Our customers are gunsmiths and armourers who check how far a firing pin stands out of a bolt face. They need a mechanical plunger dial indicator with a sleeve that rests on the face round the pin.

1. Volume: 1,500 a year.
2. It reads 0.001 in a division over 1.000 in. Marks are at least 1 mm apart. A second pointer counts the turns, and both pointers rise clockwise.
3. Readings repeat within half a division, however the gauge is held.
4. The nose enters a recess 9.5 mm across and 8 mm deep (.223-size bolts). It must clear an ejector 2.5 mm across, partly let into the recess's wall, that stands 2.5 mm out of the face, its near edge 2.8 mm from the pin's axis.
5. At rest the tip stands 0.2 to 0.6 mm beyond the nose, so that every zero is taken under spring load.
6. Measuring force is 0.3 to 2.2 N over the whole travel, in any attitude.
7. Zero can be set by hand anywhere round the dial, and locked with the fingers. Two limits can be marked, as little as 0.005 in apart.
8. With the sleeve off, it fits stands for a 0.375 in stem. It takes #4-48 contact points.
9. Size at rest is at most 130 mm long, 70 mm across with all knobs, and 28 mm deep. Mass is at most 180 g.
10. A hand may press the nose with 50 N, along or across the plunger, without lasting harm.
11. Users let the plunger snap back from full travel. The pointers must not slip.
12. It lives on a dusty bench, and sees no coolant or immersion.
13. We are a precision instrument maker with turning, milling, grinding, sheet work, assembly, and gear cutting down to module 0.3. Regular suppliers cover castings, mouldings, stampings, springs, heat treatment, finishes and standard parts.

# The design

**Reaching the bolt face**

1. *Travel.* Setting zero on a flat pushes the tip in by 0.4 mm. A full inch must remain, and I add 0.4 mm of overtravel: 0.4 + 25.4 + 0.4 = 26.2 mm.

2. *A separate sleeve.* A nose made in one with the stem would be stiffer, but it couldn't come off for work in a stand, and would fix how far the tip stands out. So the stem is 9.52 mm, and a sleeve 45 mm long slides on it and is held by an M2.5 set screw. Sliding it also sets how far the tip stands proud.

3. *Nose and tip.* The nose is 8.5 mm across and 9.5 mm long, so it reaches the floor of the 8 mm recess and can sit 0.5 mm off centre in it. A notch 4 mm wide and 7 mm long clears the ejector, which needs 2.5 + 2 × 0.5 = 3.5 mm of width and 2.5 mm of length. The tip's end is 4 mm across, which leaves 2.8 − 0.5 − 2.0 = 0.3 mm. At the 5.5 mm of its knurled grip it would hit.

4. *The stem's seat.* 50 N across the nose acts 48.75 mm from the case. The stem's neck, 8.02 mm outside and 4.8 mm inside, sees 2,440 N mm / 44 mm³ = 55 MPa; 303 yields at about 200. The case wall alone would give a seat 2.25 mm long, and a peak pressure of 6 × 50 × 49.9 / (8 × 2.25²) = 370 MPa, above the aluminium's yield of 275. An inside boss makes the seat 8 mm long and brings this to about 32 MPa.

**Turning 2.54 mm into one turn**

5. *Two steps of gearing.* A pinion on the hand's own arbor would need a pitch diameter of 2.54 / π = 0.81 mm, under three teeth at module 0.3. So the rack drives an 11-tooth pinion, whose 49-tooth wheel drives the hand's 12-tooth pinion. A 0.025 in rack pitch would give simpler ratios, but needs module 0.2, which we can't cut.

6. *Rack pitch.* Module 0.3 gives 0.9425 mm. Left so, the reading would drift by 0.04 %, or 0.4 of a division over the inch. The rack is therefore indexed at 2.54 × 49 / (11 × 12) = 0.9429 mm.

7. *Counting turns.* A single 12:120 mesh gives 10:1, but its wheel would be 36 mm across and would turn the counter backwards. An idler (12:30, then 12:48) gives the same ratio and the right direction.

8. *Backlash.* A hairspring on the counter arbor, the last of the train, keeps the same flanks touching in every mesh. It is wound half a turn at rest and about one turn more at full travel.

**Keeping the rack square and the force low**

9. *Guide.* A 2 mm pin across the spindle runs in a 2.06 mm slot, so the rack can't turn away from its pinion.

10. *Return spring.* A compression spring between this pin and the case wall would have 0.35 mm left at full travel. An extension spring beside the spindle has room. Its 0.32 mm wire, 5.18 mm mean diameter and 17.25 coils give 0.045 N/mm. Stretched 7.2 mm at rest, with 0.2 N of initial tension, it pulls 0.52 N, and 1.69 N at full travel. The hairspring adds 0.03 to 0.09 N.

11. *Bushes.* The spindle is 4.46 mm in 4.5 mm bores, which close by about 0.015 mm when pressed in. The remaining 0.025 mm can shift the reading by 0.025 × tan 20° = 0.009 mm, about a third of a division.

**Zero, lock and limits**

12. *Bezel.* It turns on the case's spigot and carries the outer dial. A wire ring could hold it on, but would leave the gap open to dust. An O-ring lying in a groove of each part holds it, closes the gap and gives drag. Its squeeze is 0.08 mm on 1.5 mm, so that it turns by hand.

13. *Lock.* A strap has its heel on the case and its toe on the bezel's skirt. A finger screw draws its middle down. 0.1 N m on M3 gives about 100 / (0.2 × 3) = 170 N, of which some 40 % reaches the skirt.

14. *Limits.* Two spring clips hook over the bezel. Feet 6 mm wide keep them from skewing. When the feet touch, the points are 6.4° apart, or 0.0018 in.

**Hands that stay put**

15. The long hand is aluminium, for low inertia. Its hub grips a parallel pivot over 1.25 mm, 0.015 mm tight. I estimate that it holds 25 to 42 N mm, against about 14 at snap-back. This is still to be tested.

**Weight at 1,500 a year**

16. The case is aluminium. Its roughly 8 cm³ in brass would add 8 × (8.5 − 2.7) = 46 g, and take the gauge from 150 to about 196 g. Dies for casting or stamping don't pay at this volume, but small plastic moulds do.

**Making**

- Case and bezel: 6061 tube, turned, milled and anodised. The case's milled inside corners are round.
- Stems, sleeve, cap, anchor, lock screw: turned 303. The stems are ground outside, the sleeve on its end face.
- Spindle, guide pin, pinions, counter arbor: 420, hardened and ground. The rack lies 0.18 mm below the spindle's ground surface.
- Tip: 16MnCr5, case-hardened, ground and nickel-plated.
- Plate, bridge, cock, wheels, collet, guide: laser-cut C260. Fitted holes are reamed, the wheels' teeth hobbed and the guide's slot milled, since a laser-cut edge is no fit.
- Posts and hairspring stud: turned C360. Bushes and hubs: turned nickel silver.
- Dials: 5052, laser-engraved and painted. Counter hand and markers: spring steel. Clamp: hard 301 strip.
- Crystal: moulded copolyester. Back: moulded ABS.
- Return spring: coiled spring steel. Hairspring: phosphor bronze strip.
- Bought: screws, dowels, two O-rings, eight jewels, hairspring pin.

**Assembly**

1. Press stems, bushes and plate dowels into place.
2. Slide in the spindle. Add cushion ring, cap and tip, then press in the guide pin.
3. Build the train between plate, bridge and cock. Wind the hairspring half a turn and peg the great wheel.
4. Lower the movement 0.9 mm aside of the rack, slide it into mesh, seat it on its dowels, screw it down and draw the peg.
5. Fit guide and return spring from behind.
6. Fit the dials, then the counter hand, then the long hand, with an anvil under the bridge.
7. Spring the crystal into the loose bezel and snap that over its O-ring. Close the back.
8. Add markers, clamp dowel, clamp and lock screw.
9. Slide on the sleeve, set the tip 0.4 mm proud and tighten the set screw.

**Check against the brief**

1. Volume: the processes suit 1,500 a year.
2. Reading: met. There are 100 marks, at least 1.32 mm apart, and ten on the counter; both hands rise clockwise.
3. Repeat within half a division: to be tested. The spindle's side play alone takes 0.36 of a division. The arbors' 0.035 mm of play in their jewels comes on top and has yet to be worked out; if the sum passes half a division, bushes or jewels must fit closer.
4. Recess and ejector: met, with 0.3 mm at the tip when off centre.
5. Tip proud: met, set to 0.4 mm.
6. Force: to be tested. Without friction it is 0.40 N (tip up, at rest) to 1.93 N (tip down, full travel).
7. Zero and limits: met for all-round setting and for 0.005 in. The lock's hold is to be tested.
8. Stem and thread: met, with a 9.52 mm stem for a 9.525 mm (0.375 in) hole and a spindle tapped #4-48.
9. Size: met, at 114.6 mm long, 63.4 mm across the lock screw and an opposite marker, and 24.7 mm deep. Mass: met, about 150 g.
10. 50 N: met across the nose for stem and seat. Along it, one set screw holds the sleeve; to be tested.
11. Snap-back: to be tested. The great wheel's press seat is only 1 mm long.
12. Dust: to be tested. The lightly squeezed O-ring won't keep out liquid.

Other weak spots: the spring's hook lies in a neck only 0.25 mm deep on the guide pin, and that pin's press fit can scatter once the spindle is hardened. Both are open: before release the hook must be tried under snap-back, and its neck deepened if it jumps out, and the pin's hole must be honed to size after hardening.

design.py (build123d, millimetres) builds the pieces and their assembly, and ends with product, the parts list, where each made piece names the folder of its shop programs. Its other words: bodies: what moves as one, the first standing still; joins: how the copies of a body hold; joints: a tree, each at 0 in the pose drawn; stops: copies that meet at the end of a range; couples: gears, screws, belts and cables; springs: their two ends; order: each copy with the way it comes from, and how far; show: about six seconds of the product at work; comes_out: pulls right out; yearly: how many are made in a year; spec: the ratings, loads, sizes and flows of such a product. Part 1 of 2:

FILE: design.py
"""Plunger dial indicator, 0.001 in x 1 in, with a sleeve for measuring how far a pin protrudes.

It lies on its back, dial up. The spindle runs along x, with the tip toward -x."""
from math import acos, asin, atan2, cos, degrees, pi, radians, sin, sqrt, tan

from build123d import *


INCH = 25.4
PRESS, TIGHT, PLAY = 0.02, 0.03, 0.06  # interference of pins, stems and bushes, and of the posts; play of a slip fit
ON_FLOOR = (Align.CENTER, Align.CENTER, Align.MIN)


def polar(r, angle, about=(0, 0)):
    return about[0] + r * cos(radians(angle)), about[1] + r * sin(radians(angle))


# Reading
PROUD = 0.4  # the tip at rest, beyond the sleeve
OVERTRAVEL = 0.4
STROKE = PROUD + INCH + OVERTRAVEL
HAND_TURN = INCH / 10
AXIS_Z = 8  # height of the spindle

# Case and back
BACK_R, BACK_T, DRAFT = 26.75, 2, 1
CASE_R, CASE_TOP, SHOULDER_Z, HEEL_Z = 27.4, 16.5, 13, 5.2  # up to HEEL_Z a rim carries the clamp's heel
SPIGOT_R, ROOM_R, ROOM_FILLET = 26.5, 24.5, 3.2
SEAT_X, PAD_X = 26.75, 22.25  # flats for the stems, outside and inside
BOSS_X, BOSS_W = 18.75, 12.4  # inside, so that the mounting stem's seat is one diameter long
LOWER_SEAT_D, UPPER_SEAT_D = 8, 7
RING_BORE, RING_CORD, RING_Z = 51, 1.5, 14.75
RING_SQUEEZE = 0.08  # the greased ring is a light drag and keeps out dust; it holds no pressure
RING_GROOVE_R, RING_GROOVE_TOP, RING_GROOVE_W = RING_BORE / 2, RING_Z + RING_CORD / 2, 1.8
SCREW_CIRCLE_R, LOBE_R, CASE_THREAD = 23, 2.5, 5
CASE_SCREWS = [polar(SCREW_CIRCLE_R, a) for a in (30, 150, 270)]
PLATE_DOWELS, PLATE_DOWEL_L, PLATE_DOWEL_UP, PLATE_DOWEL_HOLE = [(23.9, 0), (-21.5, 6.5)], 4, 0.9, 3.7  # they fix the rack's mesh and centre the hands
M2, M2_PITCH, M2_CORE, M2_CLEAR, M2_SINK = 2, 0.4, 1.6, 2.2, 4.5
M1_6, M1_6_CORE, M1_6_CLEAR = 1.6, 1.25, 1.9

# Bezel, crystal and dials
BEZEL_R, BEZEL_TOP = 28.5, 23.8
BEZEL_KNURL, CAP_KNURL, LOCK_KNURL, TIP_KNURL = (224, 0.3), (22, 0.35), (29, 0.35), (22, 0.25)  # ridges and depth, DIN 82 RAA 0.8 and 1
SKIRT_R, BEZEL_BORE_R, BEZEL_GROOVE_R = 27.7, 26.55, RING_GROOVE_R + RING_CORD - RING_SQUEEZE
CATCH_R, CATCH_Z, BEZEL_MOUTH_R, BEZEL_LEAD = 26.65, 14.15, 27.05, 1  # the catch rides over the O-ring and hooks under it
BAND_Z0, BAND_Z1, RIM_R = 16.5, 21.6, 28
RIDGE, RIDGE_R = (26.9, 23), 0.8  # centre and radius of the rounded front ridge
LIP_R, FLANGE_R = 26.7, 25.7
LIP_GROOVE_R, LIP_GROOVE_Z, LIP_Z = 27, 21.4, 22.7
CRYSTAL_R, CRYSTAL_T, CRYSTAL_RISE = LIP_GROOVE_R + 0.04, 1.2, 2  # bowed in a press and sprung into the loose bezel
CRYSTAL_LEAD = 0.6  # chamfer that leads it past the lip
GATE_FLAT_X, GATE_STUB = LIP_R, 0.5  # the crystal is gated on a flat of its rim, under the lip
GATE_RELIEF_R, GATE_RELIEF_Z = GATE_FLAT_X + GATE_STUB, LIP_Z - CRYSTAL_T + CRYSTAL_LEAD  # room for the stub all round, under the rim's seat
DIAL_T, DIAL_R, DIAL_HOLE_R, INNER_DIAL_R = 0.5, BEZEL_BORE_R - PLAY, 15.25, 16.5
DIAL_DISH = 0.2  # the outer dial lies on the inner one, and the flange dishes it by so much
KEYWAY_D, KEYWAY_R = 1.5, 26.15  # an ear of the outer dial turns with this flute in the bezel's bore
TICK_W, TICK_DEPTH, TICK_R, TICK_SHORT, TICK_LONG, TICKS = 0.25, 0.3, 24, 3, 4, 100
COUNTER_R, COUNTER_TICK, COUNTER_TICKS, DIAL_PIVOT_HOLE = 4.25, 0.6, 10, 1.9
BEZEL_SET = 1.3  # where the zero stands, from the spindle's axis

# Hands: half outlines from the eye to the point; hubs: head diameter, head height, shank diameter, size of the staked bead, length of the pipe
HAND_T, SHANK_PLAY = 0.2, 0.06  # staking swells the shank into the eye
LONG_HAND = [(0, 0.7), (15.8, 0.6), (16.5, 0.25), (23.7, 0.1)]
COUNTER_HAND = [(0, 0.35), (4.2, 0.1)]
LONG_HUB, COUNTER_HUB = (3.7, 0.9, 2, 0.25, 1.5), (2.4, 0.5, 1.8, 0.15, 1)
LONG_HAND_Z, COUNTER_HAND_Z = 21.05, 19.75  # 0.6 clear under the long hand and under the counter hub's bead
HUB_BORE, HUB_RELIEF = 0.95, 1  # only a hub's thin pipe grips; it yields a little, and so grips alike across the fit's tolerance
PIPE_D, PIVOT_TAPER = 1.4, 1 / 20  # the taper only leads in; 60 to 90 N presses a hub flush with its pivot's end

# Markers and lock
MARKER_T, MARKER_W, MARKER_BEND, MARKER_SLANT = 0.2, 2.4, 0.8, 1.3
MARKER_OUT_R, MARKER_POINT_R, MARKER_HOOK_R, MARKER_GRIP = 29.3, 23, 27.8, 0.1  # the hook springs open by the grip
MARKER_FOOT_W, MARKER_FOOT_X = 6, 28.35  # a wide foot under the band keeps it from skewing
MARKER_ANGLES = (133, 183.5)
MARKER_SPAN = 2 * degrees(asin(MARKER_FOOT_W / 2 / MARKER_HOOK_R))
MARKER_GAP = MARKER_ANGLES[1] - MARKER_ANGLES[0] - MARKER_SPAN  # what one slides before it meets the other
MARKER_ROUND = 360 - 2 * MARKER_SPAN - MARKER_GAP  # and the other way round
LOCK_ANGLE, LOCK_D, LOCK_H, LOCK_DOME = -45, 9.2, 4, 0.5
LOCK_COLLAR_D, LOCK_COLLAR_H, LOCK_THREAD_L = 5, 0.3, 7
M3, M3_PITCH = 3, 0.5
CLAMP_T, CLAMP_W, CLAMP_TOE, CLAMP_HEEL, CLAMP_HOLE, CLAMP_FORK = 1.5, 7, 7.5, 5.7, 3.3, 1.8
DOWEL_D, DOWEL_L, DOWEL_Z = 1.5, 5, 3.9  # keeps the clamp from turning with its screw

# Sleeve
NOSE_X, SLEEVE_L = -75.5, 45
NOSE_D, NOSE_L, BARREL_D, COLLAR_D, COLLAR_L = 8.5, 9.5, 11.7, 15, 10
SLEEVE_BORE, SOCKET_D, SOCKET_L = 6, 9.55, 15  # the socket takes a 0.375 in stem
NOTCH_W, NOTCH_L, SET_SCREW_D, SET_SCREW_CORE, SET_SCREW_L = 4, 7, 2.5, 2.05, 2.5

# Spindle and its guides
STEM_D = 9.52  # 0.375 in mounting stem, ASME B89.1.10
TOP_STEM_D, TOP_STEM_X, STEM_BORE = 8, 31.8, 4.8
BUSH_BORE, BUSH_D, BUSH_L, BUSH_SEAT_L = 4.5, 6, 4, 4.3
BUSH_FLANGE_D, BUSH_FLANGE_T = 6.8, 0.8
CUSHION_BORE, CUSHION_CORD, CAP_D, CAP_H = 4.1, 1.6, 7, 4.5  # the ring is stretched onto the spindle
TIP_D, TIP_L, TIP_END_D, TIP_GRIP_L = 5.5, 6, 4, 2.5  # the slim end passes the ejector of a .223 bolt
UNF4, UNF4_PITCH, UNF4_CORE, STUD_L = 2.845, INCH / 48, 2.35, 4.5  # #4-48 UNF contact point thread
RELIEF = 1.2  # between a thread and its shoulder
SPINDLE_D = BUSH_BORE - 0.04  # the bushes close by 0.015 when they are pressed in
SPINDLE_X0 = NOSE_X - PROUD + TIP_L
SPINDLE_X1 = TOP_STEM_X + BUSH_FLANGE_T + CUSHION_CORD
STEM_X = SPINDLE_X0 + STROKE + BUSH_FLANGE_T  # the lower bush stops the tip
PIN_D, PIN_SEAT_D, PIN_X, PIN_Y0, PIN_Y1 = 2, 1.5, -5.3, 1.8, -10.4  # guide pin
ANCHOR_X, ANCHOR_D, NECK_D, NECK_W = -20.7, 2.4, 1.5, 0.5  # the spring's hooks lie in necks of anchor and guide pin
SPRING_D, SPRING_WIRE, SPRING_COILS, SPRING_HOOK, SPRING_Y = 5.5, 0.32, 17.25, 2.1, -9.4  # short crossed hooks
SPRING_TENSION = 0.2  # N of initial tension; with it the spring pulls 0.5 N at rest and 1.7 N at full stroke
SPRING_FREE_L = (SPRING_COILS + 1) * SPRING_WIRE + 2 * SPRING_HOOK  # from hook to hook, like the fitted length
SPRING_X0, SPRING_X1 = ANCHOR_X - (NECK_D + SPRING_WIRE) / 2, PIN_X + (NECK_D + SPRING_WIRE) / 2
SPRING_L = SPRING_X1 - SPRING_X0
GUIDE_T, GUIDE_Y, GUIDE_BEND, GUIDE_SLOT_W = 1.2, -4.8, 1, PIN_D + PLAY
GUIDE_X0, GUIDE_X1, GUIDE_Z, GUIDE_FOOT_X, GUIDE_FOOT_Y = -10, 21.4, 2.6, 7, -13.5
GUIDE_SCREWS = [(-1, -10.6), (7, -10.6)]

# Train: rack > rack pinion, great wheel > centre pinion > idler wheel, idler pinion > counter wheel
MODULE = 0.3
BACKLASH, SHIFT = 0.03, 0.4  # pinions are shifted out, wheels in
RACK_PINION, GREAT_WHEEL, PINION = 11, 49, 12
RACK_PITCH = HAND_TURN * GREAT_WHEEL / (RACK_PINION * PINION)  # indexed 0.04 % over the module's pitch, so that a turn is 0.100 in exactly
IDLER_WHEEL, COUNTER_WHEEL = 30, 48  # 10 : 1, and the counter turns the same way
MESH_GAP = 0.04  # on each centre distance; the hairspring takes up the backlash
RACK_TOP, RACK_BEHIND, RACK_AHEAD = 2.05, 30, 2  # gaps on either side of the pinion, at rest
RACK_LINE = RACK_TOP - MODULE
CENTRE, COUNTER = (0, 0), (0, 9.8)
GREAT_Y = RACK_LINE + MODULE * (RACK_PINION / 2 + SHIFT) + MESH_GAP
GREAT_R, IDLER_R, IDLER_REACH = (MODULE * (teeth + PINION) / 2 + MESH_GAP for teeth in (GREAT_WHEEL, IDLER_WHEEL, COUNTER_WHEEL))
GREAT = (-sqrt(GREAT_R**2 - GREAT_Y**2), GREAT_Y)
IDLER = polar(IDLER_R, 90 - degrees(acos((IDLER_R**2 + COUNTER[1] ** 2 - IDLER_REACH**2) / (2 * IDLER_R * COUNTER[1]))))
RACK_X0, RACK_X1 = GREAT[0] - RACK_BEHIND * RACK_PITCH, GREAT[0] + RACK_AHEAD * RACK_PITCH
FLAT_X0 = RACK_X0 - RACK_PITCH
WHEEL_T, WHEEL_Z, COUNTER_WHEEL_Z, ARBOR_D = 1, 12.5, 14, 2
WINDOW_D, WINDOW_R = 3.2, 3.9  # four holes lighten each large wheel
JEWEL_D, JEWEL_H, JEWEL_BORE, END_SHAKE = 2.5, 1.2, 1, 0.05  # end shake is set by how deep the jewels are pressed
JEWEL_SEAT_D = JEWEL_D - PRESS
PIVOT_D = HUB_BORE + 0.015  # runs in its jewel, and is tight in a hand's hub, ISO 286 H7/s6

# Frame of the movement
PLATE_R, PLATE_T, BRIDGE_T, BRIDGE_Z, COCK_Z, BRIDGE_EDGE = 26.2, 2, 1.5, 12.1, 5.3, 2.6
PLATE_HOLE, PLATE_POCKET, PLATE_FLOOR = 2.4, 4.5, 0.5
COCK_NOSE_R, MESH_SLIDE = 2, 0.9  # the closed movement goes down past the spindle so far aside, and then slides into mesh
PEG, PEG_D = (GREAT[0], GREAT_Y + WINDOW_R), 3  # until then a peg through this hole and the great wheel keeps the hairspring wound
POST_D, POST_SEAT_D = 4, 3
BRIDGE_POSTS, COCK_POSTS = [(12.5, 7.5), (4, 19)], [(-8, 16.5), (-13.8, 12.3)]
HAIR_T, HAIR_H, HAIR_Z, HAIR_BEND, HAIR_PRELOAD = 0.1, 0.6, 15.7, 0.4, 180
HAIR_RADII = [2.6 + 0.3 * k for k in range(11)]  # half a turn each
HAIR_ANGLE, HAIR_START = 210, 1.4
COLLET_D, COLLET_SLIT = 4, 0.2  # the slit is staked shut on the spring's inner tail once the collet is on its arbor
STUD_R, STUD_D, HAIR_HOLE, HAIR_PIN_L, HAIR_WEDGE = 9, 2.6, 0.8, 3, 0.005
HAIR_ASIDE = (sqrt(HAIR_HOLE**2 - HAIR_H**2) - HAIR_T) / 2  # the flat of a pin wedges the outer tail's edges against the stud's cross hole
HAIR_STUD = polar(HAIR_ASIDE, HAIR_ANGLE + 90, polar(STUD_R, HAIR_ANGLE + 180, COUNTER))


# Shared features
def turned(*points):
    """A body of revolution about z, from (radius, z) corners."""
    with BuildSketch(Plane.XZ) as section:
        with BuildLine():
            Polyline(*points, close=True)
        make_face()
    return Solid.revolve(section.sketch.face(), 360, Axis.Z)


def shaft(*steps, lead=0.1, taper=0):
    """Corners of a stepped shaft from (diameter, z from, z to), with both ends chamfered. The last step may taper."""
    points = [(d / 2, z) for d, z0, z1 in steps for z in (z0, z1)]
    (r0, z0), (r1, z1) = points[0], points[-1]
    r1 -= taper * (z1 - lead - points[-2][1]) / 2
    return list(dict.fromkeys([(0, z0), (r0 - lead, z0), (r0, z0 + lead), *points[1:-1], (r1, z1 - lead), (r1 - lead, z1), (0, z1)]))


def tapped(major, core, thread, depth):
    """A blind tapped hole that goes down from z = 0."""
    return turned((0, 0), (major / 2, 0), (major / 2, -thread), (core / 2, -thread), (core / 2, -depth), (0, -depth - 0.3 * core))


def stud(major, pitch, length):
    """Corners of a threaded stud under z = 0, with its relief."""
    r, root = major / 2, major / 2 - 0.7 * pitch
    return [(0, -length), (root, -length), (r, -length + r - root), (r, -RELIEF), (root, -RELIEF), (root, 0)]


def tip_d(teeth, shift):
    return MODULE * (teeth + 2 + 2 * shift)


def knurl(d, ridges, depth):
    """Outline of a straight knurl."""
    with BuildSketch() as outline:
        Polygon(*[polar(d / 2 - depth * (k % 2), 180 * k / ridges) for k in range(2 * ridges)], align=None)
    return outline.sketch


def gear(teeth, shift):
    """Outline of a 20 degree involute gear, with a tooth on +x."""
    pitch, tip = MODULE * teeth / 2, tip_d(teeth, shift) / 2
    base, root = pitch * cos(radians(20)), pitch - MODULE * (1.25 - shift)
    start, thickness = max(base, root), MODULE * (pi / 2 + 2 * shift * tan(radians(20))) - BACKLASH / 2

    def involute(r):
        return tan(acos(base / r)) - acos(base / r)

    def flank(r, side, k=0):
        half = thickness / (2 * pitch) + involute(pitch) - involute(max(r, base))
        return polar(r, 360 * k / teeth + side * degrees(half))

    with BuildLine() as tooth:
        for side in (-1, 1):
            ThreePointArc(*[flank(r, side) for r in (start, (start + tip) / 2, tip)])
            if root < base:
                Line(flank(root, side), flank(base, side))
        RadiusArc(flank(tip, -1), flank(tip, 1), -tip)
        RadiusArc(flank(root, 1), flank(root, -1, 1), -root)
    with BuildSketch() as outline:
        add(Face(Wire([edge.rotate(Axis.Z, 360 * k / teeth) for k in range(teeth) for edge in tooth.edges()])))
    return outline.sketch


def bent_strip(corners, bend, thickness, width):
    """Sheet whose middle follows (x, z) corners, with that inside radius; its width lies along y."""
    with BuildPart() as strip:
        with BuildLine(Plane.XZ) as path:
            FilletPolyline(*corners, radius=bend + thickness / 2)
        with BuildSketch(Plane(path.line @ 0, x_dir=(0, 1, 0), z_dir=path.line % 0)):
            Rectangle(width, thickness)
        sweep()
    return strip.part


# Case
def case_room():
    with BuildSketch() as room:
        Circle(ROOM_R)
        with Locations((PAD_X, 0)):
            Rectangle(CASE_R, 2 * CASE_R, align=(Align.MIN, Align.CENTER), mode=Mode.SUBTRACT)
        with Locations((-BOSS_X, 0)):
            RectangleRounded(CASE_R, BOSS_W, 0.5, align=(Align.MAX, Align.CENTER), mode=Mode.SUBTRACT)
        with Locations(*CASE_SCREWS, polar(SCREW_CIRCLE_R, LOCK_ANGLE)):
            Circle(LOBE_R, mode=Mode.SUBTRACT)
        offset(amount=-ROOM_FILLET)
        offset(amount=ROOM_FILLET)
    return room.sketch


def make_case():
    groove = RING_GROOVE_TOP - RING_GROOVE_W, RING_GROOVE_TOP
    with BuildPart() as case:
        add(turned((0, BACK_T), (SKIRT_R - 0.3, BACK_T), (SKIRT_R, BACK_T + 0.3), (SKIRT_R, HEEL_Z), (CASE_R, HEEL_Z),
                   (CASE_R, SHOULDER_Z), (SPIGOT_R, SHOULDER_Z),
                   (SPIGOT_R, groove[0]), (RING_GROOVE_R, groove[0]), (RING_GROOVE_R, groove[1]), (SPIGOT_R, groove[1]),
                   (SPIGOT_R, CASE_TOP - 0.2), (SPIGOT_R - 0.2, CASE_TOP), (0, CASE_TOP)))
        Box(2 * SEAT_X, 3 * CASE_R, CASE_TOP, align=ON_FLOOR, mode=Mode.INTERSECT)
        extrude(case_room(), CASE_TOP, dir=(0, 0, 1), mode=Mode.SUBTRACT)
        with Locations(*CASE_SCREWS):
            Hole(M2_CORE / 2)
            with Locations((0, 0, BACK_T), (0, 0, CASE_TOP - CASE_THREAD)):
                Cylinder(M2 / 2, CASE_THREAD, align=ON_FLOOR, mode=Mode.SUBTRACT)
        with Locations(*[(*at, CASE_TOP) for at in PLATE_DOWELS]):
            Hole((DOWEL_D - PRESS) / 2, PLATE_DOWEL_HOLE)
        for d, z, angle in (UPPER_SEAT_D, AXIS_Z, 0), (LOWER_SEAT_D, AXIS_Z, 180), (M3, AXIS_Z, LOCK_ANGLE), (DOWEL_D - PRESS, DOWEL_Z, LOCK_ANGLE):
            with Locations(Pos(0, 0, z) * Rot(0, 0, angle) * Rot(0, 90, 0)):
                Cylinder(d / 2, BEZEL_R, align=ON_FLOOR, mode=Mode.SUBTRACT)
    return case.part


def make_back():
    with BuildPart() as back:
        Cone(BACK_R - BACK_T * tan(radians(DRAFT)), BACK_R, BACK_T, align=ON_FLOOR)
        fillet(back.faces().sort_by(Axis.Z)[0].edges(), 0.6)
        with Locations(*[Pos(*at) * Rot(180, 0, 0) for at in CASE_SCREWS]):
            CounterSinkHole(M2_CLEAR / 2, M2_SINK / 2, counter_sink_angle=90)
    return back.part


def stem_outline(seat, foot, d, length):
    """The shoulder is at z = 0, and the spigot under it."""
    return shaft((seat + PRESS, foot, 0), (d, 0, length), lead=0.3)


STEMS = {"lower": (LOWER_SEAT_D, BOSS_X - SEAT_X, STEM_D, -STEM_X - SEAT_X), "upper": (UPPER_SEAT_D, PAD_X - SEAT_X, TOP_STEM_D, TOP_STEM_X - SEAT_X)}


def make_stem(which):
    seat, foot, d, length = STEMS[which]
    with BuildPart() as stem:
        add(turned(*stem_outline(seat, foot, d, length)))
        with Locations((0, 0, length)):
            CounterBoreHole(STEM_BORE / 2, BUSH_D / 2, BUSH_SEAT_L)
    return stem.part


def make_lower_stem():
    return make_stem("lower")


def make_upper_stem():
    return make_stem("upper")


BUSH = shaft((BUSH_D + PRESS, -BUSH_L, 0), (BUSH_FLANGE_D, 0, BUSH_FLANGE_T), lead=0.15)


def make_bush():
    with BuildPart() as bush:
        add(turned(*BUSH))
        Hole(BUSH_BORE / 2)
    return bush.part


COLLAR_Z = SLEEVE_L - COLLAR_L
SET_SCREW_Z = SLEEVE_L - COLLAR_L / 2
SLEEVE = [(0, 0), (NOSE_D / 2 - 0.2, 0), (NOSE_D / 2, 0.2), (NOSE_D / 2, NOSE_L), (BARREL_D / 2, NOSE_L + 1.2),
          (BARREL_D / 2, COLLAR_Z - 1), (COLLAR_D / 2, COLLAR_Z + 0.5), (COLLAR_D / 2, SLEEVE_L - 0.7), (COLLAR_D / 2 - 0.7, SLEEVE_L), (0, SLEEVE_L)]
SLEEVE_BLENDS = {3: 1.2, 5: 2}  # corner and radius


def make_sleeve():
    """The nose's end is at z = 0; notch and set screw face +x."""
    with BuildPart() as sleeve:
        with BuildSketch(Plane.XZ) as section:
            Polygon(*SLEEVE, align=None)
            for corner, radius in SLEEVE_BLENDS.items():
                fillet(section.vertices().sort_by_distance(SLEEVE[corner])[0], radius)
        revolve(axis=Axis.Z)
        with Locations((0, 0, SLEEVE_L)):
            CounterBoreHole(SLEEVE_BORE / 2, SOCKET_D / 2, SOCKET_L)
        with BuildSketch(Plane.YZ):
            SlotOverall(2 * NOTCH_L, NOTCH_W, rotation=90)
            with Locations((0, SET_SCREW_Z)):
                Circle(SET_SCREW_D / 2)
        extrude(amount=COLLAR_D, mode=Mode.SUBTRACT)
    return sleeve.part


# Spindle
SPINDLE_THREAD, SPINDLE_DRILLED = STUD_L + 1, STUD_L + 2.5

def make_spindle():
    """Along x, with the rack toward +y."""
    mouth, slope = RACK_PITCH / 4 + BACKLASH / 4, MODULE * tan(radians(20))
    root = RACK_LINE - 1.25 * MODULE
    with BuildPart() as spindle:
        with Locations(Plane.YZ):
            add(turned(*shaft((SPINDLE_D, SPINDLE_X0, SPINDLE_X1), lead=0.2)))
        with Locations(Pos(SPINDLE_X1, 0, 0) * Rot(0, 90, 0), Pos(SPINDLE_X0, 0, 0) * Rot(0, -90, 0)):
            add(tapped(UNF4, UNF4_CORE, SPINDLE_THREAD, SPINDLE_DRILLED), mode=Mode.SUBTRACT)
        with BuildSketch():
            with Locations((FLAT_X0, RACK_TOP)):
                Rectangle(RACK_X1 - FLAT_X0, 1, align=Align.MIN)
            with Locations(*[(RACK_X0 + (k + 0.5) * RACK_PITCH, 0) for k in range(RACK_BEHIND + RACK_AHEAD)]):
                Polygon((-mouth + 1.25 * slope, root), (mouth - 1.25 * slope, root), (mouth + slope, RACK_TOP), (-mouth - slope, RACK_TOP), align=None)
        extrude(amount=SPINDLE_D, both=True, mode=Mode.SUBTRACT)
        with Locations(Plane.XZ.shift_origin((PIN_X, 0, 0))):
            Hole(PIN_SEAT_D / 2)
    return spindle.part


TIP = [*stud(UNF4, UNF4_PITCH, STUD_L), (TIP_D / 2, 0), (TIP_D / 2, TIP_GRIP_L), (TIP_END_D / 2, TIP_GRIP_L),
       (TIP_END_D / 2, TIP_L - 0.2), (TIP_END_D / 2 - 0.2, TIP_L), (0, TIP_L)]
CAP = [*stud(UNF4, UNF4_PITCH, STUD_L), (CAP_D / 2, 0), (CAP_D / 2, CAP_H - 0.5), (CAP_D / 2 - 0.5, CAP_H), (0, CAP_H)]


def make_tip():
    with BuildPart() as tip:
        add(turned(*TIP))
        extrude(knurl(TIP_D, *TIP_KNURL), 10, both=True, mode=Mode.INTERSECT)
    return tip.part


def make_cap():
    with BuildPart() as cap:
        add(turned(*CAP))
        extrude(knurl(CAP_D, *CAP_KNURL), 10, both=True, mode=Mode.INTERSECT)
    return cap.part


def hook_pin(seat, shoulder, d, hook, length):
    """Corners of a pin that is pressed in from z = 0 up to its shoulder, with a neck for the spring's hook."""
    z0, z1 = hook - NECK_W / 2, hook + NECK_W / 2
    return shaft((seat, 0, shoulder), (d, shoulder, z0), (NECK_D, z0, z1), (d, z1, length))


PLATE_TOP = CASE_TOP + PLATE_T
SUNK = PLATE_TOP - 0.1  # pins and posts end just under the plate's face
GUIDE_PIN = hook_pin(PIN_SEAT_D + 0.015, PIN_Y0 + SPINDLE_D / 2, PIN_D, PIN_Y0 - SPRING_Y, PIN_Y0 - PIN_Y1)
ANCHOR = hook_pin(PIN_D + PRESS, SUNK - CASE_TOP, ANCHOR_D, SUNK - AXIS_Z, SUNK - AXIS_Z + 1.5)


def make_guide_pin():
    with BuildPart() as pin:
        add(turned(*GUIDE_PIN))
    return pin.part


def make_anchor():
    with BuildPart() as anchor:
        add(turned(*ANCHOR))
    return anchor.part


def make_return_spring():
    r = (SPRING_D - SPRING_WIRE) / 2
    with BuildPart() as spring:
        with Locations((0, 0, SPRING_HOOK - SPRING_WIRE)):
            Cylinder(SPRING_D / 2, SPRING_L - 2 * (SPRING_HOOK - SPRING_WIRE), align=ON_FLOOR)
        Hole(SPRING_D / 2 - SPRING_WIRE)
        for plane, end, root in (Plane.YZ, 0, SPRING_HOOK), (Plane.XZ, SPRING_L, SPRING_L - SPRING_HOOK):
            with BuildLine(plane) as hook:
                ThreePointArc((-r, root), (0, end), (r, root))
            with BuildSketch(Plane(hook.line @ 0, z_dir=hook.line % 0)):
                Circle(SPRING_WIRE / 2)
            sweep()
    return spring.part


GUIDE_CORNERS = [(GUIDE_FOOT_Y, CASE_TOP - GUIDE_T / 2), (GUIDE_Y - GUIDE_T / 2, CASE_TOP - GUIDE_T / 2), (GUIDE_Y - GUIDE_T / 2, GUIDE_Z)]
GUIDE_KNEE_Y = GUIDE_Y - GUIDE_T - GUIDE_BEND
GUIDE_SLOT_L = 2 * (GUIDE_X1 - PIN_X + GUIDE_SLOT_W)  # about the guide's open end


def make_guide():
    with BuildPart() as guide:
        add(bent_strip(GUIDE_CORNERS, GUIDE_BEND, GUIDE_T, 2 * CASE_R), rotation=(0, 0, 90))
        with BuildSketch():
            Polygon((GUIDE_X0, 0), (GUIDE_X0, GUIDE_FOOT_Y), (GUIDE_FOOT_X, GUIDE_FOOT_Y), (GUIDE_X1, GUIDE_KNEE_Y), (GUIDE_X1, 0), align=None)
            with Locations(*GUIDE_SCREWS):
                Circle(M1_6_CLEAR / 2, mode=Mode.SUBTRACT)
        extrude(amount=CASE_TOP, mode=Mode.INTERSECT)
        with BuildSketch(Plane.XZ), Locations((GUIDE_X1, AXIS_Z)):
            SlotOverall(GUIDE_SLOT_L, GUIDE_SLOT_W)
        extrude(amount=CASE_R, mode=Mode.SUBTRACT)
    return guide.part


# Movement
PLATE_SEATS = {JEWEL_SEAT_D: [GREAT, CENTRE, IDLER, COUNTER], POST_SEAT_D: BRIDGE_POSTS + COCK_POSTS, PIN_D: [(ANCHOR_X, SPRING_Y), HAIR_STUD],
               DOWEL_D + PRESS: PLATE_DOWELS}
BRIDGE_SEATS = {JEWEL_SEAT_D: [CENTRE, IDLER, COUNTER], POST_SEAT_D: BRIDGE_POSTS}
COCK_SEATS = {JEWEL_SEAT_D: [GREAT], POST_SEAT_D: COCK_POSTS}


def make_plate():
    with BuildPart() as plate:
        Cylinder(PLATE_R, PLATE_T, align=ON_FLOOR)
        for d, places in PLATE_SEATS.items():
            with Locations(*places):
                Hole(d / 2)
        with Locations(*GUIDE_SCREWS):
            Hole(M1_6 / 2)
        with Locations(PEG):
            Hole(PEG_D / 2)
        with Locations(*[(*at, PLATE_T) for at in CASE_SCREWS]):
            CounterBoreHole(PLATE_HOLE / 2, PLATE_POCKET / 2, PLATE_T - PLATE_FLOOR)
    return plate.part


def bearing_plate(seats, corners, edge):
    with BuildPart() as plate:
        with BuildSketch():
            Polygon(*corners, align=None)
            offset(amount=edge)
            with Locations(*seats[POST_SEAT_D]):
                Circle(BRIDGE_EDGE)
            for d, places in seats.items():
                with Locations(*places):
                    Circle(d / 2, mode=Mode.SUBTRACT)
        extrude(amount=BRIDGE_T)
    return plate.part


def make_bridge():
    return bearing_plate(BRIDGE_SEATS, [CENTRE, IDLER, *BRIDGE_POSTS, COUNTER], BRIDGE_EDGE)


def make_cock():
    return bearing_plate(COCK_SEATS, [GREAT, *COCK_POSTS], COCK_NOSE_R)


POST_THREAD, POST_DRILLED = 4.6, 5.6


def post_outline(level):
    """It stands in the plate at z = 0; its far spigot locates the bridge or cock."""
    h = CASE_TOP - level
    return shaft((POST_SEAT_D + TIGHT, CASE_TOP - SUNK, 0), (POST_D, 0, h), (POST_SEAT_D - PLAY, h, h + BRIDGE_T - 0.2))


def make_post(level):
    outline = post_outline(level)
    with BuildPart() as post:
        add(turned(*outline))
        with Locations((0, 0, outline[-1][1])):
            add(tapped(M2, M2_CORE, POST_THREAD, POST_DRILLED), mode=Mode.SUBTRACT)
    return post.part


def make_bridge_post():
    return make_post(BRIDGE_Z)


def make_cock_post():
    return make_post(COCK_Z)


# Arbors as steps of (diameter, z from, z to), at their heights in the case
SEAT_D, FRONT = ARBOR_D + PRESS, CASE_TOP - END_SHAKE
REAR, COCK_REAR = BRIDGE_Z + END_SHAKE, COCK_Z + END_SHAKE
PINION_D, RACK_PINION_D = tip_d(PINION, SHIFT), tip_d(RACK_PINION, SHIFT)
WHEEL_TOP, IDLER_TOP = WHEEL_Z + WHEEL_T, COUNTER_WHEEL_Z + WHEEL_T + 0.4
REAR_PIVOT, FRONT_PIVOT = (PIVOT_D, REAR - JEWEL_H, REAR), (PIVOT_D, FRONT, FRONT + JEWEL_H)


def hand_pivot(z, hub):
    """Parallel through the jewel and the hub's pipe, and tapered from there to the hub's top."""
    return (PIVOT_D, FRONT, z - hub[3]), (PIVOT_D, z - hub[3], z + HAND_T + hub[1])


RACK_ARBOR = [(PIVOT_D, COCK_REAR - JEWEL_H, COCK_REAR), (SEAT_D, COCK_REAR, 6), (RACK_PINION_D, 6, WHEEL_Z), (SEAT_D, WHEEL_Z, FRONT), FRONT_PIVOT]
CENTRE_ARBOR = [REAR_PIVOT, (SEAT_D, REAR, WHEEL_Z - 0.2), (PINION_D, WHEEL_Z - 0.2, WHEEL_TOP + 0.3), (SEAT_D, WHEEL_TOP + 0.3, FRONT),
                *hand_pivot(LONG_HAND_Z, LONG_HUB)]
IDLER_ARBOR = [REAR_PIVOT, (SEAT_D, REAR, WHEEL_TOP), (PINION_D, WHEEL_TOP, IDLER_TOP), (SEAT_D, IDLER_TOP, FRONT), FRONT_PIVOT]
COUNTER_ARBOR = [REAR_PIVOT, (SEAT_D, REAR, WHEEL_Z), (SEAT_D + 1, WHEEL_Z, COUNTER_WHEEL_Z), (SEAT_D, COUNTER_WHEEL_Z, FRONT),
                 *hand_pivot(COUNTER_HAND_Z, COUNTER_HUB)]


def pinion(steps, teeth, taper=0):
    _, z0, z1 = steps[2]
    with BuildPart() as arbor:
        add(turned(*shaft(*steps[:2], (SEAT_D + 0.5, z0, z1), *steps[3:], taper=taper)))
        with BuildSketch(Plane.XY.offset(z0)):
            add(gear(teeth, SHIFT))
        extrude(amount=z1 - z0)
    return arbor.part


def make_rack_pinion():
    return pinion(RACK_ARBOR, RACK_PINION)


def make_centre_pinion():
    return pinion(CENTRE_ARBOR, PINION, PIVOT_TAPER)


def make_idler_pinion():
    return pinion(IDLER_ARBOR, PINION)


def make_counter_arbor():
    with BuildPart() as arbor:
        add(turned(*shaft(*COUNTER_ARBOR, taper=PIVOT_TAPER)))
    return arbor.part


def windows(teeth):
    return [] if teeth == IDLER_WHEEL else [polar(WINDOW_R, a) for a in (0, 90, 180, 270)]


def wheel(teeth):
    with BuildPart() as disc:
        extrude(gear(teeth, -SHIFT), WHEEL_T, dir=(0, 0, 1))
        for d, at in [(ARBOR_D, CENTRE), *[(WINDOW_D, at) for at in windows(teeth)]]:
            with Locations(at):
                Hole(d / 2)
    return disc.part


def make_great_wheel():
    return wheel(GREAT_WHEEL)


def make_idler_wheel():
    return wheel(IDLER_WHEEL)


def make_counter_wheel():
    return wheel(COUNTER_WHEEL)


HAIR_END = STUD_R + STUD_D / 2


def make_hairspring():
    """A tail in the collet's slit, half turns that widen anticlockwise, and a tail through the stud. Inward travel winds it up."""
    with BuildPart() as spring:
        with BuildLine() as path:
            run = Line((HAIR_START, 0), (HAIR_RADII[0] - HAIR_BEND, 0))
            for radius, angle in hair_bends():
                run = JernArc(run @ 1, run % 1, radius, angle)
            Line(run @ 1, (-HAIR_END, (run @ 1).Y))
        with BuildSketch(Plane.YZ.offset(HAIR_START)):
            Rectangle(HAIR_T, HAIR_H)
        sweep()
    return spring.part


def hair_bends():
    return [(HAIR_BEND, 90), *[(r, 180) for r in HAIR_RADII], (HAIR_BEND, -90)]


def make_collet(staked=True):
    """Staking shuts the slit on the strip and over both its edges."""
    with BuildPart() as collet:
        Cylinder(COLLET_D / 2, WHEEL_T)
        Hole(ARBOR_D / 2)
        with Locations((HAIR_START + COLLET_D / 2, 0)):
            Box(COLLET_D, *((HAIR_T, HAIR_H) if staked else (COLLET_SLIT, WHEEL_T)), mode=Mode.SUBTRACT)
    return collet.part


STUD = shaft((STUD_D, HAIR_Z - 1.2, CASE_TOP), (PIN_D + PRESS, CASE_TOP, SUNK))


def make_hairspring_stud():
    with BuildPart() as pin:
        add(turned(*STUD))
        with Locations(Plane.YZ.shift_origin((0, 0, HAIR_Z))):
            Hole(HAIR_HOLE / 2)
    return pin.part


# Display
DIAL_Z = PLATE_TOP + DIAL_T
FLANGE_Z = DIAL_Z + DIAL_T - DIAL_DISH
RIDGE_END = polar(RIDGE_R, 45, RIDGE)
BEZEL_OUTSIDE = [(SKIRT_R - 0.2, SHOULDER_Z), (SKIRT_R, SHOULDER_Z + 0.2), (SKIRT_R, BAND_Z0), (RIM_R, BAND_Z0),
                 (RIM_R, RIDGE_END[1] + RIDGE_END[0] - RIM_R), RIDGE_END]
BEZEL_INSIDE = [(RIDGE[0], BEZEL_TOP), (LIP_R, BEZEL_TOP), (LIP_R, LIP_Z), (LIP_GROOVE_R, LIP_Z),
                (LIP_GROOVE_R, GATE_RELIEF_Z), (GATE_RELIEF_R, GATE_RELIEF_Z), (GATE_RELIEF_R, LIP_GROOVE_Z),
                (LIP_R, LIP_GROOVE_Z), (FLANGE_R, FLANGE_Z + 0.4), (FLANGE_R, FLANGE_Z), (BEZEL_BORE_R, FLANGE_Z),
                (BEZEL_BORE_R, RING_GROOVE_TOP), (BEZEL_GROOVE_R, RING_GROOVE_TOP), (BEZEL_GROOVE_R, CATCH_Z),
                (CATCH_R, CATCH_Z), (CATCH_R, SHOULDER_Z + BEZEL_LEAD), (BEZEL_MOUTH_R, SHOULDER_Z)]


def make_bezel():
    with BuildPart() as bezel:
        with BuildSketch(Plane.XZ):
            with BuildLine():
                Polyline(*BEZEL_INSIDE, *BEZEL_OUTSIDE)
                RadiusArc(RIDGE_END, BEZEL_INSIDE[0], -RIDGE_R)
            make_face()
        revolve(axis=Axis.Z)
        with BuildSketch(Plane.XY.offset(BAND_Z0)):
            add(knurl(2 * BEZEL_R, *BEZEL_KNURL))
            Circle(SKIRT_R, mode=Mode.SUBTRACT)
        extrude(amount=BAND_Z1 - BAND_Z0)
        with Locations(polar(KEYWAY_R, BEZEL_SET)):
            Cylinder(KEYWAY_D / 2, FLANGE_Z, align=ON_FLOOR, mode=Mode.SUBTRACT)
    return bezel.part


def make_crystal():
    """A shallow dome with a flat rim that springs in behind the bezel's lip, with the gate's side first."""
    dome = LIP_R - 0.1
    with BuildPart() as crystal:
        with BuildSketch(Plane.XZ):
            with BuildLine():
                Polyline((dome, 0), (LIP_R, 0), (CRYSTAL_R, CRYSTAL_LEAD), (CRYSTAL_R, CRYSTAL_T), (dome, CRYSTAL_T))
                for z in (0, CRYSTAL_T):
                    TangentArc((0, z + CRYSTAL_RISE), (dome, z), tangent=(1, 0))
                Line((0, CRYSTAL_RISE), (0, CRYSTAL_RISE + CRYSTAL_T))
            make_face()
        revolve(axis=Axis.Z)
        split(bisect_by=Plane.YZ.offset(GATE_FLAT_X), keep=Keep.BOTTOM)
    return crystal.part


def dial_ticks():
    """Angle, inner radius and outer radius of each."""
    return [(360 * k / TICKS, TICK_R - (TICK_SHORT if k % 5 else TICK_LONG), TICK_R) for k in range(TICKS)]


def counter_ticks():
    return [(360 * k / COUNTER_TICKS, COUNTER_R - COUNTER_TICK, COUNTER_R) for k in range(COUNTER_TICKS)]


def strokes(ticks, about=CENTRE):
    return [Pos(polar((r0 + r1) / 2, angle, about)) * Rectangle(r1 - r0, TICK_W, rotation=angle, mode=Mode.PRIVATE) for angle, r0, r1 in ticks]


def make_outer_dial():
    marks = strokes(dial_ticks())
    with BuildPart() as dial:
        Cylinder(DIAL_R, DIAL_T, align=ON_FLOOR)
        with Locations((KEYWAY_R, 0)):
            Cylinder(KEYWAY_D / 2 - PLAY, DIAL_T, align=ON_FLOOR)
        Hole(DIAL_HOLE_R)
        with BuildSketch(Plane.XY.offset(DIAL_T)):
            add(marks)
        extrude(amount=-TICK_DEPTH, mode=Mode.SUBTRACT)
    return dial.part


def make_inner_dial():
    marks = strokes(counter_ticks(), COUNTER)
    with BuildPart() as dial:
        Cylinder(INNER_DIAL_R, DIAL_T, align=ON_FLOOR)
        with Locations(CENTRE, COUNTER):
            Hole(DIAL_PIVOT_HOLE / 2)
        with BuildSketch(Plane.XY.offset(DIAL_T)):
            with Locations(COUNTER):
                Circle(COUNTER_R + TICK_W / 2)
                Circle(COUNTER_R - TICK_W / 2, mode=Mode.SUBTRACT)
            add(marks)
        extrude(amount=-TICK_DEPTH, mode=Mode.SUBTRACT)
    return dial.part


def hand(half, hub):
    with BuildPart() as pointer:
        with BuildSketch():
            Polygon(*[(x, -y) for x, y in half], *half[::-1], align=None)
            Circle(hub[0] / 2)
            Circle(hub[2] / 2, mode=Mode.SUBTRACT)
        extrude(amount=HAND_T)
    return pointer.part


def make_long_hand():
    return hand(LONG_HAND, LONG_HUB)


def make_counter_hand():
    return hand(COUNTER_HAND, COUNTER_HUB)


def hub_outline(hub, staked=True):
    """The hand's underside is at z = 0. The shank is staked over into a bead, round the pipe."""
    r, top, eye, pipe = hub[0] / 2, HAND_T + hub[1], hub[2] / 2, PIPE_D / 2
    bead, bead_h, shank = eye + hub[3], hub[3], eye if staked else eye - SHANK_PLAY / 2
    tail = (bead_h * (bead**2 - pipe**2) + HAND_T * (eye**2 - shank**2)) / (shank**2 - pipe**2)
    end = [(pipe, -bead_h), (bead, -bead_h), (bead, 0), (shank, 0)] if staked else [(pipe, -tail), (shank, -tail)]
    return [(0, -hub[4]), (pipe, -hub[4]), *end, (shank, HAND_T), (r, HAND_T), (r, HAND_T + 0.3 * hub[1]),
            (0.75 * r, top - 0.2), (0.55 * r, top - 0.2), (0.55 * r, top), (0, top)]


def make_hub(hub, staked=True):
    with BuildPart() as boss:
        add(turned(*hub_outline(hub, staked)))
        with Locations((0, 0, HAND_T + hub[1])):
            CounterBoreHole(HUB_BORE / 2, HUB_RELIEF / 2, hub[1] + HAND_T + hub[3])
    return boss.part


def make_long_hub():
    return make_hub(LONG_HUB)


def make_counter_hub():
    return make_hub(COUNTER_HUB)

def marker_corners():
    """Hook under the band, back, slope, over the ridge, and the finger above the crystal."""
    apex = polar((MARKER_BEND + MARKER_T / 2) / cos(radians(40)), 85, RIDGE)
    knee, hook_z = polar(1.3, 215, apex), BAND_Z0 - MARKER_T / 2 + MARKER_GRIP
    return [(MARKER_HOOK_R, hook_z), (MARKER_OUT_R, hook_z), (MARKER_OUT_R, apex[1] + apex[0] - MARKER_OUT_R), apex, knee, (MARKER_POINT_R, knee[1])]


def marker_foot():
    with BuildSketch() as foot:
        Rectangle(MARKER_FOOT_X, MARKER_FOOT_W, align=(Align.MIN, Align.CENTER))
        Circle(MARKER_HOOK_R, mode=Mode.SUBTRACT)
    return foot.sketch


def make_marker(side):
    """The point is on the side of +y (1) or -y (-1)."""
    edge = side * MARKER_W / 2
    with BuildPart() as marker:
        add(bent_strip(marker_corners(), MARKER_BEND, MARKER_T, MARKER_W))
        with BuildSketch(Plane.XY.offset(BAND_Z0 + MARKER_GRIP)):
            add(marker_foot())
        extrude(amount=-MARKER_T)
        with BuildSketch():
            Polygon((MARKER_POINT_R, edge), (MARKER_POINT_R, -edge), (MARKER_POINT_R + MARKER_SLANT, -edge), align=None)
        extrude(amount=2 * BEZEL_TOP, both=True, mode=Mode.SUBTRACT)
    return marker.part


def make_high_marker():
    return make_marker(1)


def make_low_marker():
    return make_marker(-1)


def make_clamp():
    """A strap about the screw's axis: its toe (-x) lies on the bezel's skirt, its forked heel on the case's rim."""
    with BuildPart() as clamp:
        with BuildSketch():
            with Locations(((CLAMP_HEEL - CLAMP_TOE) / 2, 0)):
                RectangleRounded(CLAMP_HEEL + CLAMP_TOE, CLAMP_W, 1)
            Circle(CLAMP_HOLE / 2, mode=Mode.SUBTRACT)
            with Locations((CLAMP_HEEL, 0)):
                SlotCenterPoint((0, 0), (CLAMP_HEEL - AXIS_Z + DOWEL_Z + 0.1, 0), CLAMP_FORK, mode=Mode.SUBTRACT)
        extrude(amount=CLAMP_T)
    return clamp.part


LOCK_TOP = LOCK_COLLAR_H + LOCK_H
LOCK_SCREW = [*stud(M3, M3_PITCH, LOCK_THREAD_L), (LOCK_COLLAR_D / 2, 0), (LOCK_COLLAR_D / 2, LOCK_COLLAR_H), (LOCK_D / 2, LOCK_COLLAR_H), (LOCK_D / 2, LOCK_TOP)]


def make_lock_screw():
    with BuildPart() as screw:
        with BuildSketch(Plane.XZ):
            with BuildLine():
                Polyline((0, LOCK_TOP + LOCK_DOME), *LOCK_SCREW)
                TangentArc((0, LOCK_TOP + LOCK_DOME), LOCK_SCREW[-1], tangent=(1, 0))
            make_face()
        revolve(axis=Axis.Z)
        extrude(knurl(LOCK_D, *LOCK_KNURL), 10, both=True, mode=Mode.INTERSECT)
    return screw.part


# Bought parts
def make_pan_screw(d, length):
    with BuildPart() as screw:
        add(turned((0, -length), (d / 2, -length), (d / 2, 0), (d, 0), (d, 0.36 * d), (0.6 * d, 0.8 * d), (0, 0.8 * d)))
    return screw.part


def make_sunk_screw(length):
    with BuildPart() as screw:
        add(turned((0, -length), (M2 / 2, -length), (M2 / 2, -1.24), (2.24, 0), (0, 0)))
        with BuildSketch():
            RegularPolygon(0.65, 6, major_radius=False)
        extrude(amount=-0.8, mode=Mode.SUBTRACT)
    return screw.part


def make_set_screw():
    with BuildPart() as screw:
        add(turned((0, -SET_SCREW_L), (0.95, -SET_SCREW_L), (SET_SCREW_D / 2, 0.3 - SET_SCREW_L), (SET_SCREW_D / 2, 0), (0, 0)))
        with BuildSketch():
            RegularPolygon(0.65, 6, major_radius=False)
        extrude(amount=-1, mode=Mode.SUBTRACT)
    return screw.part


def make_dowel(d, length):
    with BuildPart() as dowel:
        add(turned(*shaft((d, 0, length), lead=d / 10)))
    return dowel.part


def make_hairspring_pin():
    with BuildPart() as pin:
        add(make_dowel(HAIR_HOLE + HAIR_WEDGE, HAIR_PIN_L))
        split(bisect_by=Plane.XZ.offset(HAIR_ASIDE - HAIR_T / 2 + HAIR_WEDGE), keep=Keep.BOTTOM)
    return pin.part


def make_o_ring(bore, cord):
    with BuildPart() as ring:
        Torus((bore + cord) / 2, cord / 2)
    return ring.part


def make_jewel():
    with BuildPart() as jewel:
        Cylinder(JEWEL_D / 2, JEWEL_H, align=ON_FLOOR)
        Hole(JEWEL_BORE / 2)
    return jewel.part


def meshed(driver, phase, driver_teeth, at, teeth):
    """The angle at which a gear stands in mesh with its driver."""
    line = degrees(atan2(at[1] - driver[1], at[0] - driver[0]))
    return line + 180 + (180 + (line - phase) * driver_teeth) / teeth


def stand(at, z=0, angle=0):
    return Pos(*at, z) * Rot(0, 0, angle)


def hang(at, z):
    return Pos(*at, z) * Rot(180, 0, 0)


def on_axis(x, way):
    return Pos(x, 0, AXIS_Z) * Rot(0, 90 * way, 0)


if __name__ == "__main__":
    centre_phase = meshed(GREAT, 0, GREAT_WHEEL, CENTRE, PINION)
    idler_phase = meshed(CENTRE, centre_phase, PINION, IDLER, IDLER_WHEEL)
    counter_phase = meshed(IDLER, 0, PINION, COUNTER, COUNTER_WHEEL)
    long_at = stand(CENTRE, LONG_HAND_Z, BEZEL_SET + 360 * PROUD / HAND_TURN)
    counter_at = stand(COUNTER, COUNTER_HAND_Z, 360 * PROUD / INCH)
    lock_at = stand(polar(SKIRT_R, LOCK_ANGLE), AXIS_Z, LOCK_ANGLE) * Rot(0, 90, 0)
    bush, jewel, bridge_post, cock_post = make_bush(), make_jewel(), make_bridge_post(), make_cock_post()
    sunk_screw, pan_screw, guide_screw, dowel = make_sunk_screw(6), make_pan_screw(M2, 4), make_pan_screw(M1_6, 3), make_dowel(DOWEL_D, PLATE_DOWEL_L)
    assembly = Compound(children=[
        make_case(),  # Case-1
        make_back(),  # Back-1
        *[hang(at, 0) * sunk_screw for at in CASE_SCREWS],  # Back screw
        on_axis(-SEAT_X, -1) * make_lower_stem(),  # Lower stem-1
        on_axis(SEAT_X, 1) * make_upper_stem(),  # Upper stem-1
        on_axis(STEM_X, -1) * bush,  # Bush-1
        on_axis(TOP_STEM_X, 1) * bush,  # Bush-2
        on_axis(NOSE_X, 1) * make_sleeve(),  # Sleeve-1
        hang((NOSE_X + SET_SCREW_Z, 0), AXIS_Z - STEM_D / 2 - SET_SCREW_L) * make_set_screw(),  # Set screw-1
        Pos(0, 0, AXIS_Z) * make_spindle(),  # Spindle-1
        on_axis(SPINDLE_X0, -1) * make_tip(),  # Tip-1
        on_axis(SPINDLE_X1, 1) * make_cap(),  # Cap-1
        on_axis(SPINDLE_X1 - CUSHION_CORD / 2, 1) * make_o_ring(CUSHION_BORE, CUSHION_CORD),  # Cushion ring-1
        Pos(PIN_X, PIN_Y0, AXIS_Z) * Rot(90, 0, 0) * make_guide_pin(),  # Guide pin-1
        make_guide(),  # Guide-1
        *[hang(at, CASE_TOP - GUIDE_T) * guide_screw for at in GUIDE_SCREWS],  # Guide screw
        hang((ANCHOR_X, SPRING_Y), SUNK) * make_anchor(),  # Anchor-1
        Pos(0, SPRING_Y, 0) * on_axis(SPRING_X0, 1) * make_return_spring(),  # Return spring-1
        stand(CENTRE, CASE_TOP) * make_plate(),  # Plate-1
        *[hang(at, CASE_TOP + PLATE_DOWEL_UP) * dowel for at in PLATE_DOWELS],  # Plate dowel
        *[stand(at, CASE_TOP + PLATE_FLOOR) * pan_screw for at in CASE_SCREWS],  # Plate screw
        *[hang(at, CASE_TOP) * bridge_post for at in BRIDGE_POSTS],  # Bridge post
        *[hang(at, CASE_TOP) * cock_post for at in COCK_POSTS],  # Cock post
        stand(CENTRE, BRIDGE_Z - BRIDGE_T) * make_bridge(),  # Bridge-1
        stand(CENTRE, COCK_Z - BRIDGE_T) * make_cock(),  # Cock-1
        *[hang(at, BRIDGE_Z - BRIDGE_T) * pan_screw for at in BRIDGE_POSTS],  # Bridge screw
        *[hang(at, COCK_Z - BRIDGE_T) * pan_screw for at in COCK_POSTS],  # Cock screw
        *[stand(at, CASE_TOP) * jewel for at in PLATE_SEATS[JEWEL_SEAT_D]],  # Jewel
        *[hang(at, BRIDGE_Z) * jewel for at in BRIDGE_SEATS[JEWEL_SEAT_D]],  # Jewel
        hang(GREAT, COCK_Z) * jewel,  # Jewel-8
        stand(GREAT, 0, 90) * make_rack_pinion(),  # Rack pinion-1
        stand(GREAT, WHEEL_Z) * make_great_wheel(),  # Great wheel-1
        stand(CENTRE, 0, centre_phase) * make_centre_pinion(),  # Centre pinion-1
        stand(IDLER) * make_idler_pinion(),  # Idler pinion-1
        stand(IDLER, WHEEL_Z, idler_phase) * make_idler_wheel(),  # Idler wheel-1
        stand(COUNTER) * make_counter_arbor(),  # Counter arbor-1
        stand(COUNTER, COUNTER_WHEEL_Z, counter_phase) * make_counter_wheel(),  # Counter wheel-1
        stand(COUNTER, HAIR_Z, HAIR_ANGLE) * make_collet(),  # Collet-1
        stand(COUNTER, HAIR_Z, HAIR_ANGLE) * make_hairspring(),  # Hairspring-1
        stand(HAIR_STUD, 0, HAIR_ANGLE) * make_hairspring_stud(),  # Hairspring stud-1
        stand(HAIR_STUD, HAIR_Z, HAIR_ANGLE) * Pos(STUD_D / 2, 0, 0) * Rot(0, -90, 0) * make_hairspring_pin(),  # Hairspring pin-1
        stand(CENTRE, PLATE_TOP) * make_inner_dial(),  # Inner dial-1
        long_at * make_long_hand(),  # Long hand-1
        long_at * make_long_hub(),  # Long hub-1
        counter_at * make_counter_hand(),  # Counter hand-1
        counter_at * make_counter_hub(),  # Counter hub-1
        stand(CENTRE, RING_Z) * make_o_ring(RING_BORE, RING_CORD),  # Bezel ring-1
        make_bezel(),  # Bezel-1
        stand(CENTRE, DIAL_Z, BEZEL_SET) * make_outer_dial(),  # Outer dial-1
        stand(CENTRE, LIP_Z - CRYSTAL_T) * make_crystal(),  # Crystal-1
        stand(CENTRE, 0, MARKER_ANGLES[0]) * make_high_marker(),  # High marker-1
        stand(CENTRE, 0, MARKER_ANGLES[1]) * make_low_marker(),  # Low marker-1
        lock_at * make_clamp(),  # Clamp-1
        lock_at * Pos(AXIS_Z - DOWEL_Z, 0, CLAMP_T - DOWEL_L) * make_dowel(DOWEL_D, DOWEL_L),  # Clamp dowel-1
        lock_at * Pos(0, 0, CLAMP_T) * make_lock_screw(),  # Lock screw-1
    ])


def made(name, material, finish, **more):
    return {name: {"folder": name.lower().replace(" ", "_"), "material": material, "finish": finish, **more}}


def thread(male, d, pitch, start, end):
    return {"male": male, "d": d, "pitch": pitch, "from": start, "to": end}


def copies(name, count, first=1):
    return [f"{name}-{k}" for k in range(first, first + count)]


def put(names, way=None, travel=30):
    return {"put": [names] if isinstance(names, str) else names, **({"from": way, "travel": travel} if way else {})}


def hinge(name, at, on="frame", **more):
    return {"name": name, "type": "hinge", "on": on, "moves": name, "at": [*at, WHEEL_Z], "axis": UP, **more}


UP, DOWN, TO_CAP, TO_TIP = [0, 0, 1], [0, 0, -1], [1, 0, 0], [-1, 0, 0]
LOCK_WAY = [*polar(1, LOCK_ANGLE), 0]
STAINLESS, HARD, BRASS, SHEET_BRASS = "stainless steel 303", "stainless steel 420", "brass C360", "brass C260"
NICKEL_SILVER, SPRING_STEEL, ALUMINIUM, DIAL_SHEET = "nickel silver", "spring steel", "aluminium 6061-T6", "aluminium 5052-H32"
STUD_THREAD = [thread(True, UNF4, UNF4_PITCH, [0, 0, -RELIEF], [0, 0, -STUD_L])]

product = {
    "name": "Dial indicator with protrusion sleeve",
    "yearly": 1500,
    "pieces": {
        **made("Case", ALUMINIUM, "anodised aluminium",
               threads=[thread(False, M3, M3_PITCH, [*polar(CASE_R, LOCK_ANGLE), AXIS_Z], [*polar(SCREW_CIRCLE_R - LOBE_R, LOCK_ANGLE), AXIS_Z])]),
        **made("Back", "ABS", "dark grey plastic"),
        **made("Lower stem", STAINLESS, "stainless steel"),
        **made("Upper stem", STAINLESS, "stainless steel"),
        **made("Bush", NICKEL_SILVER, NICKEL_SILVER),
        **made("Sleeve", STAINLESS, "stainless steel"),
        **made("Spindle", HARD, "stainless steel",
               threads=[thread(False, UNF4, UNF4_PITCH, [x, 0, 0], [x + way * SPINDLE_THREAD, 0, 0]) for x, way in ((SPINDLE_X0, 1), (SPINDLE_X1, -1))]),
        **made("Tip", "case-hardening steel 16MnCr5", "nickel", threads=STUD_THREAD),
        **made("Cap", STAINLESS, "polished stainless steel", threads=STUD_THREAD),
        **made("Guide pin", HARD, "stainless steel"),
        **made("Anchor", STAINLESS, "stainless steel"),
        **made("Guide", SHEET_BRASS, "brass"),
        **made("Return spring", SPRING_STEEL, "steel"),
        **made("Plate", SHEET_BRASS, "brass"),
        **made("Bridge", SHEET_BRASS, "brass"),
        **made("Cock", SHEET_BRASS, "brass"),
        **made("Bridge post", BRASS, "brass"),
        **made("Cock post", BRASS, "brass"),
        **made("Rack pinion", HARD, "stainless steel"),
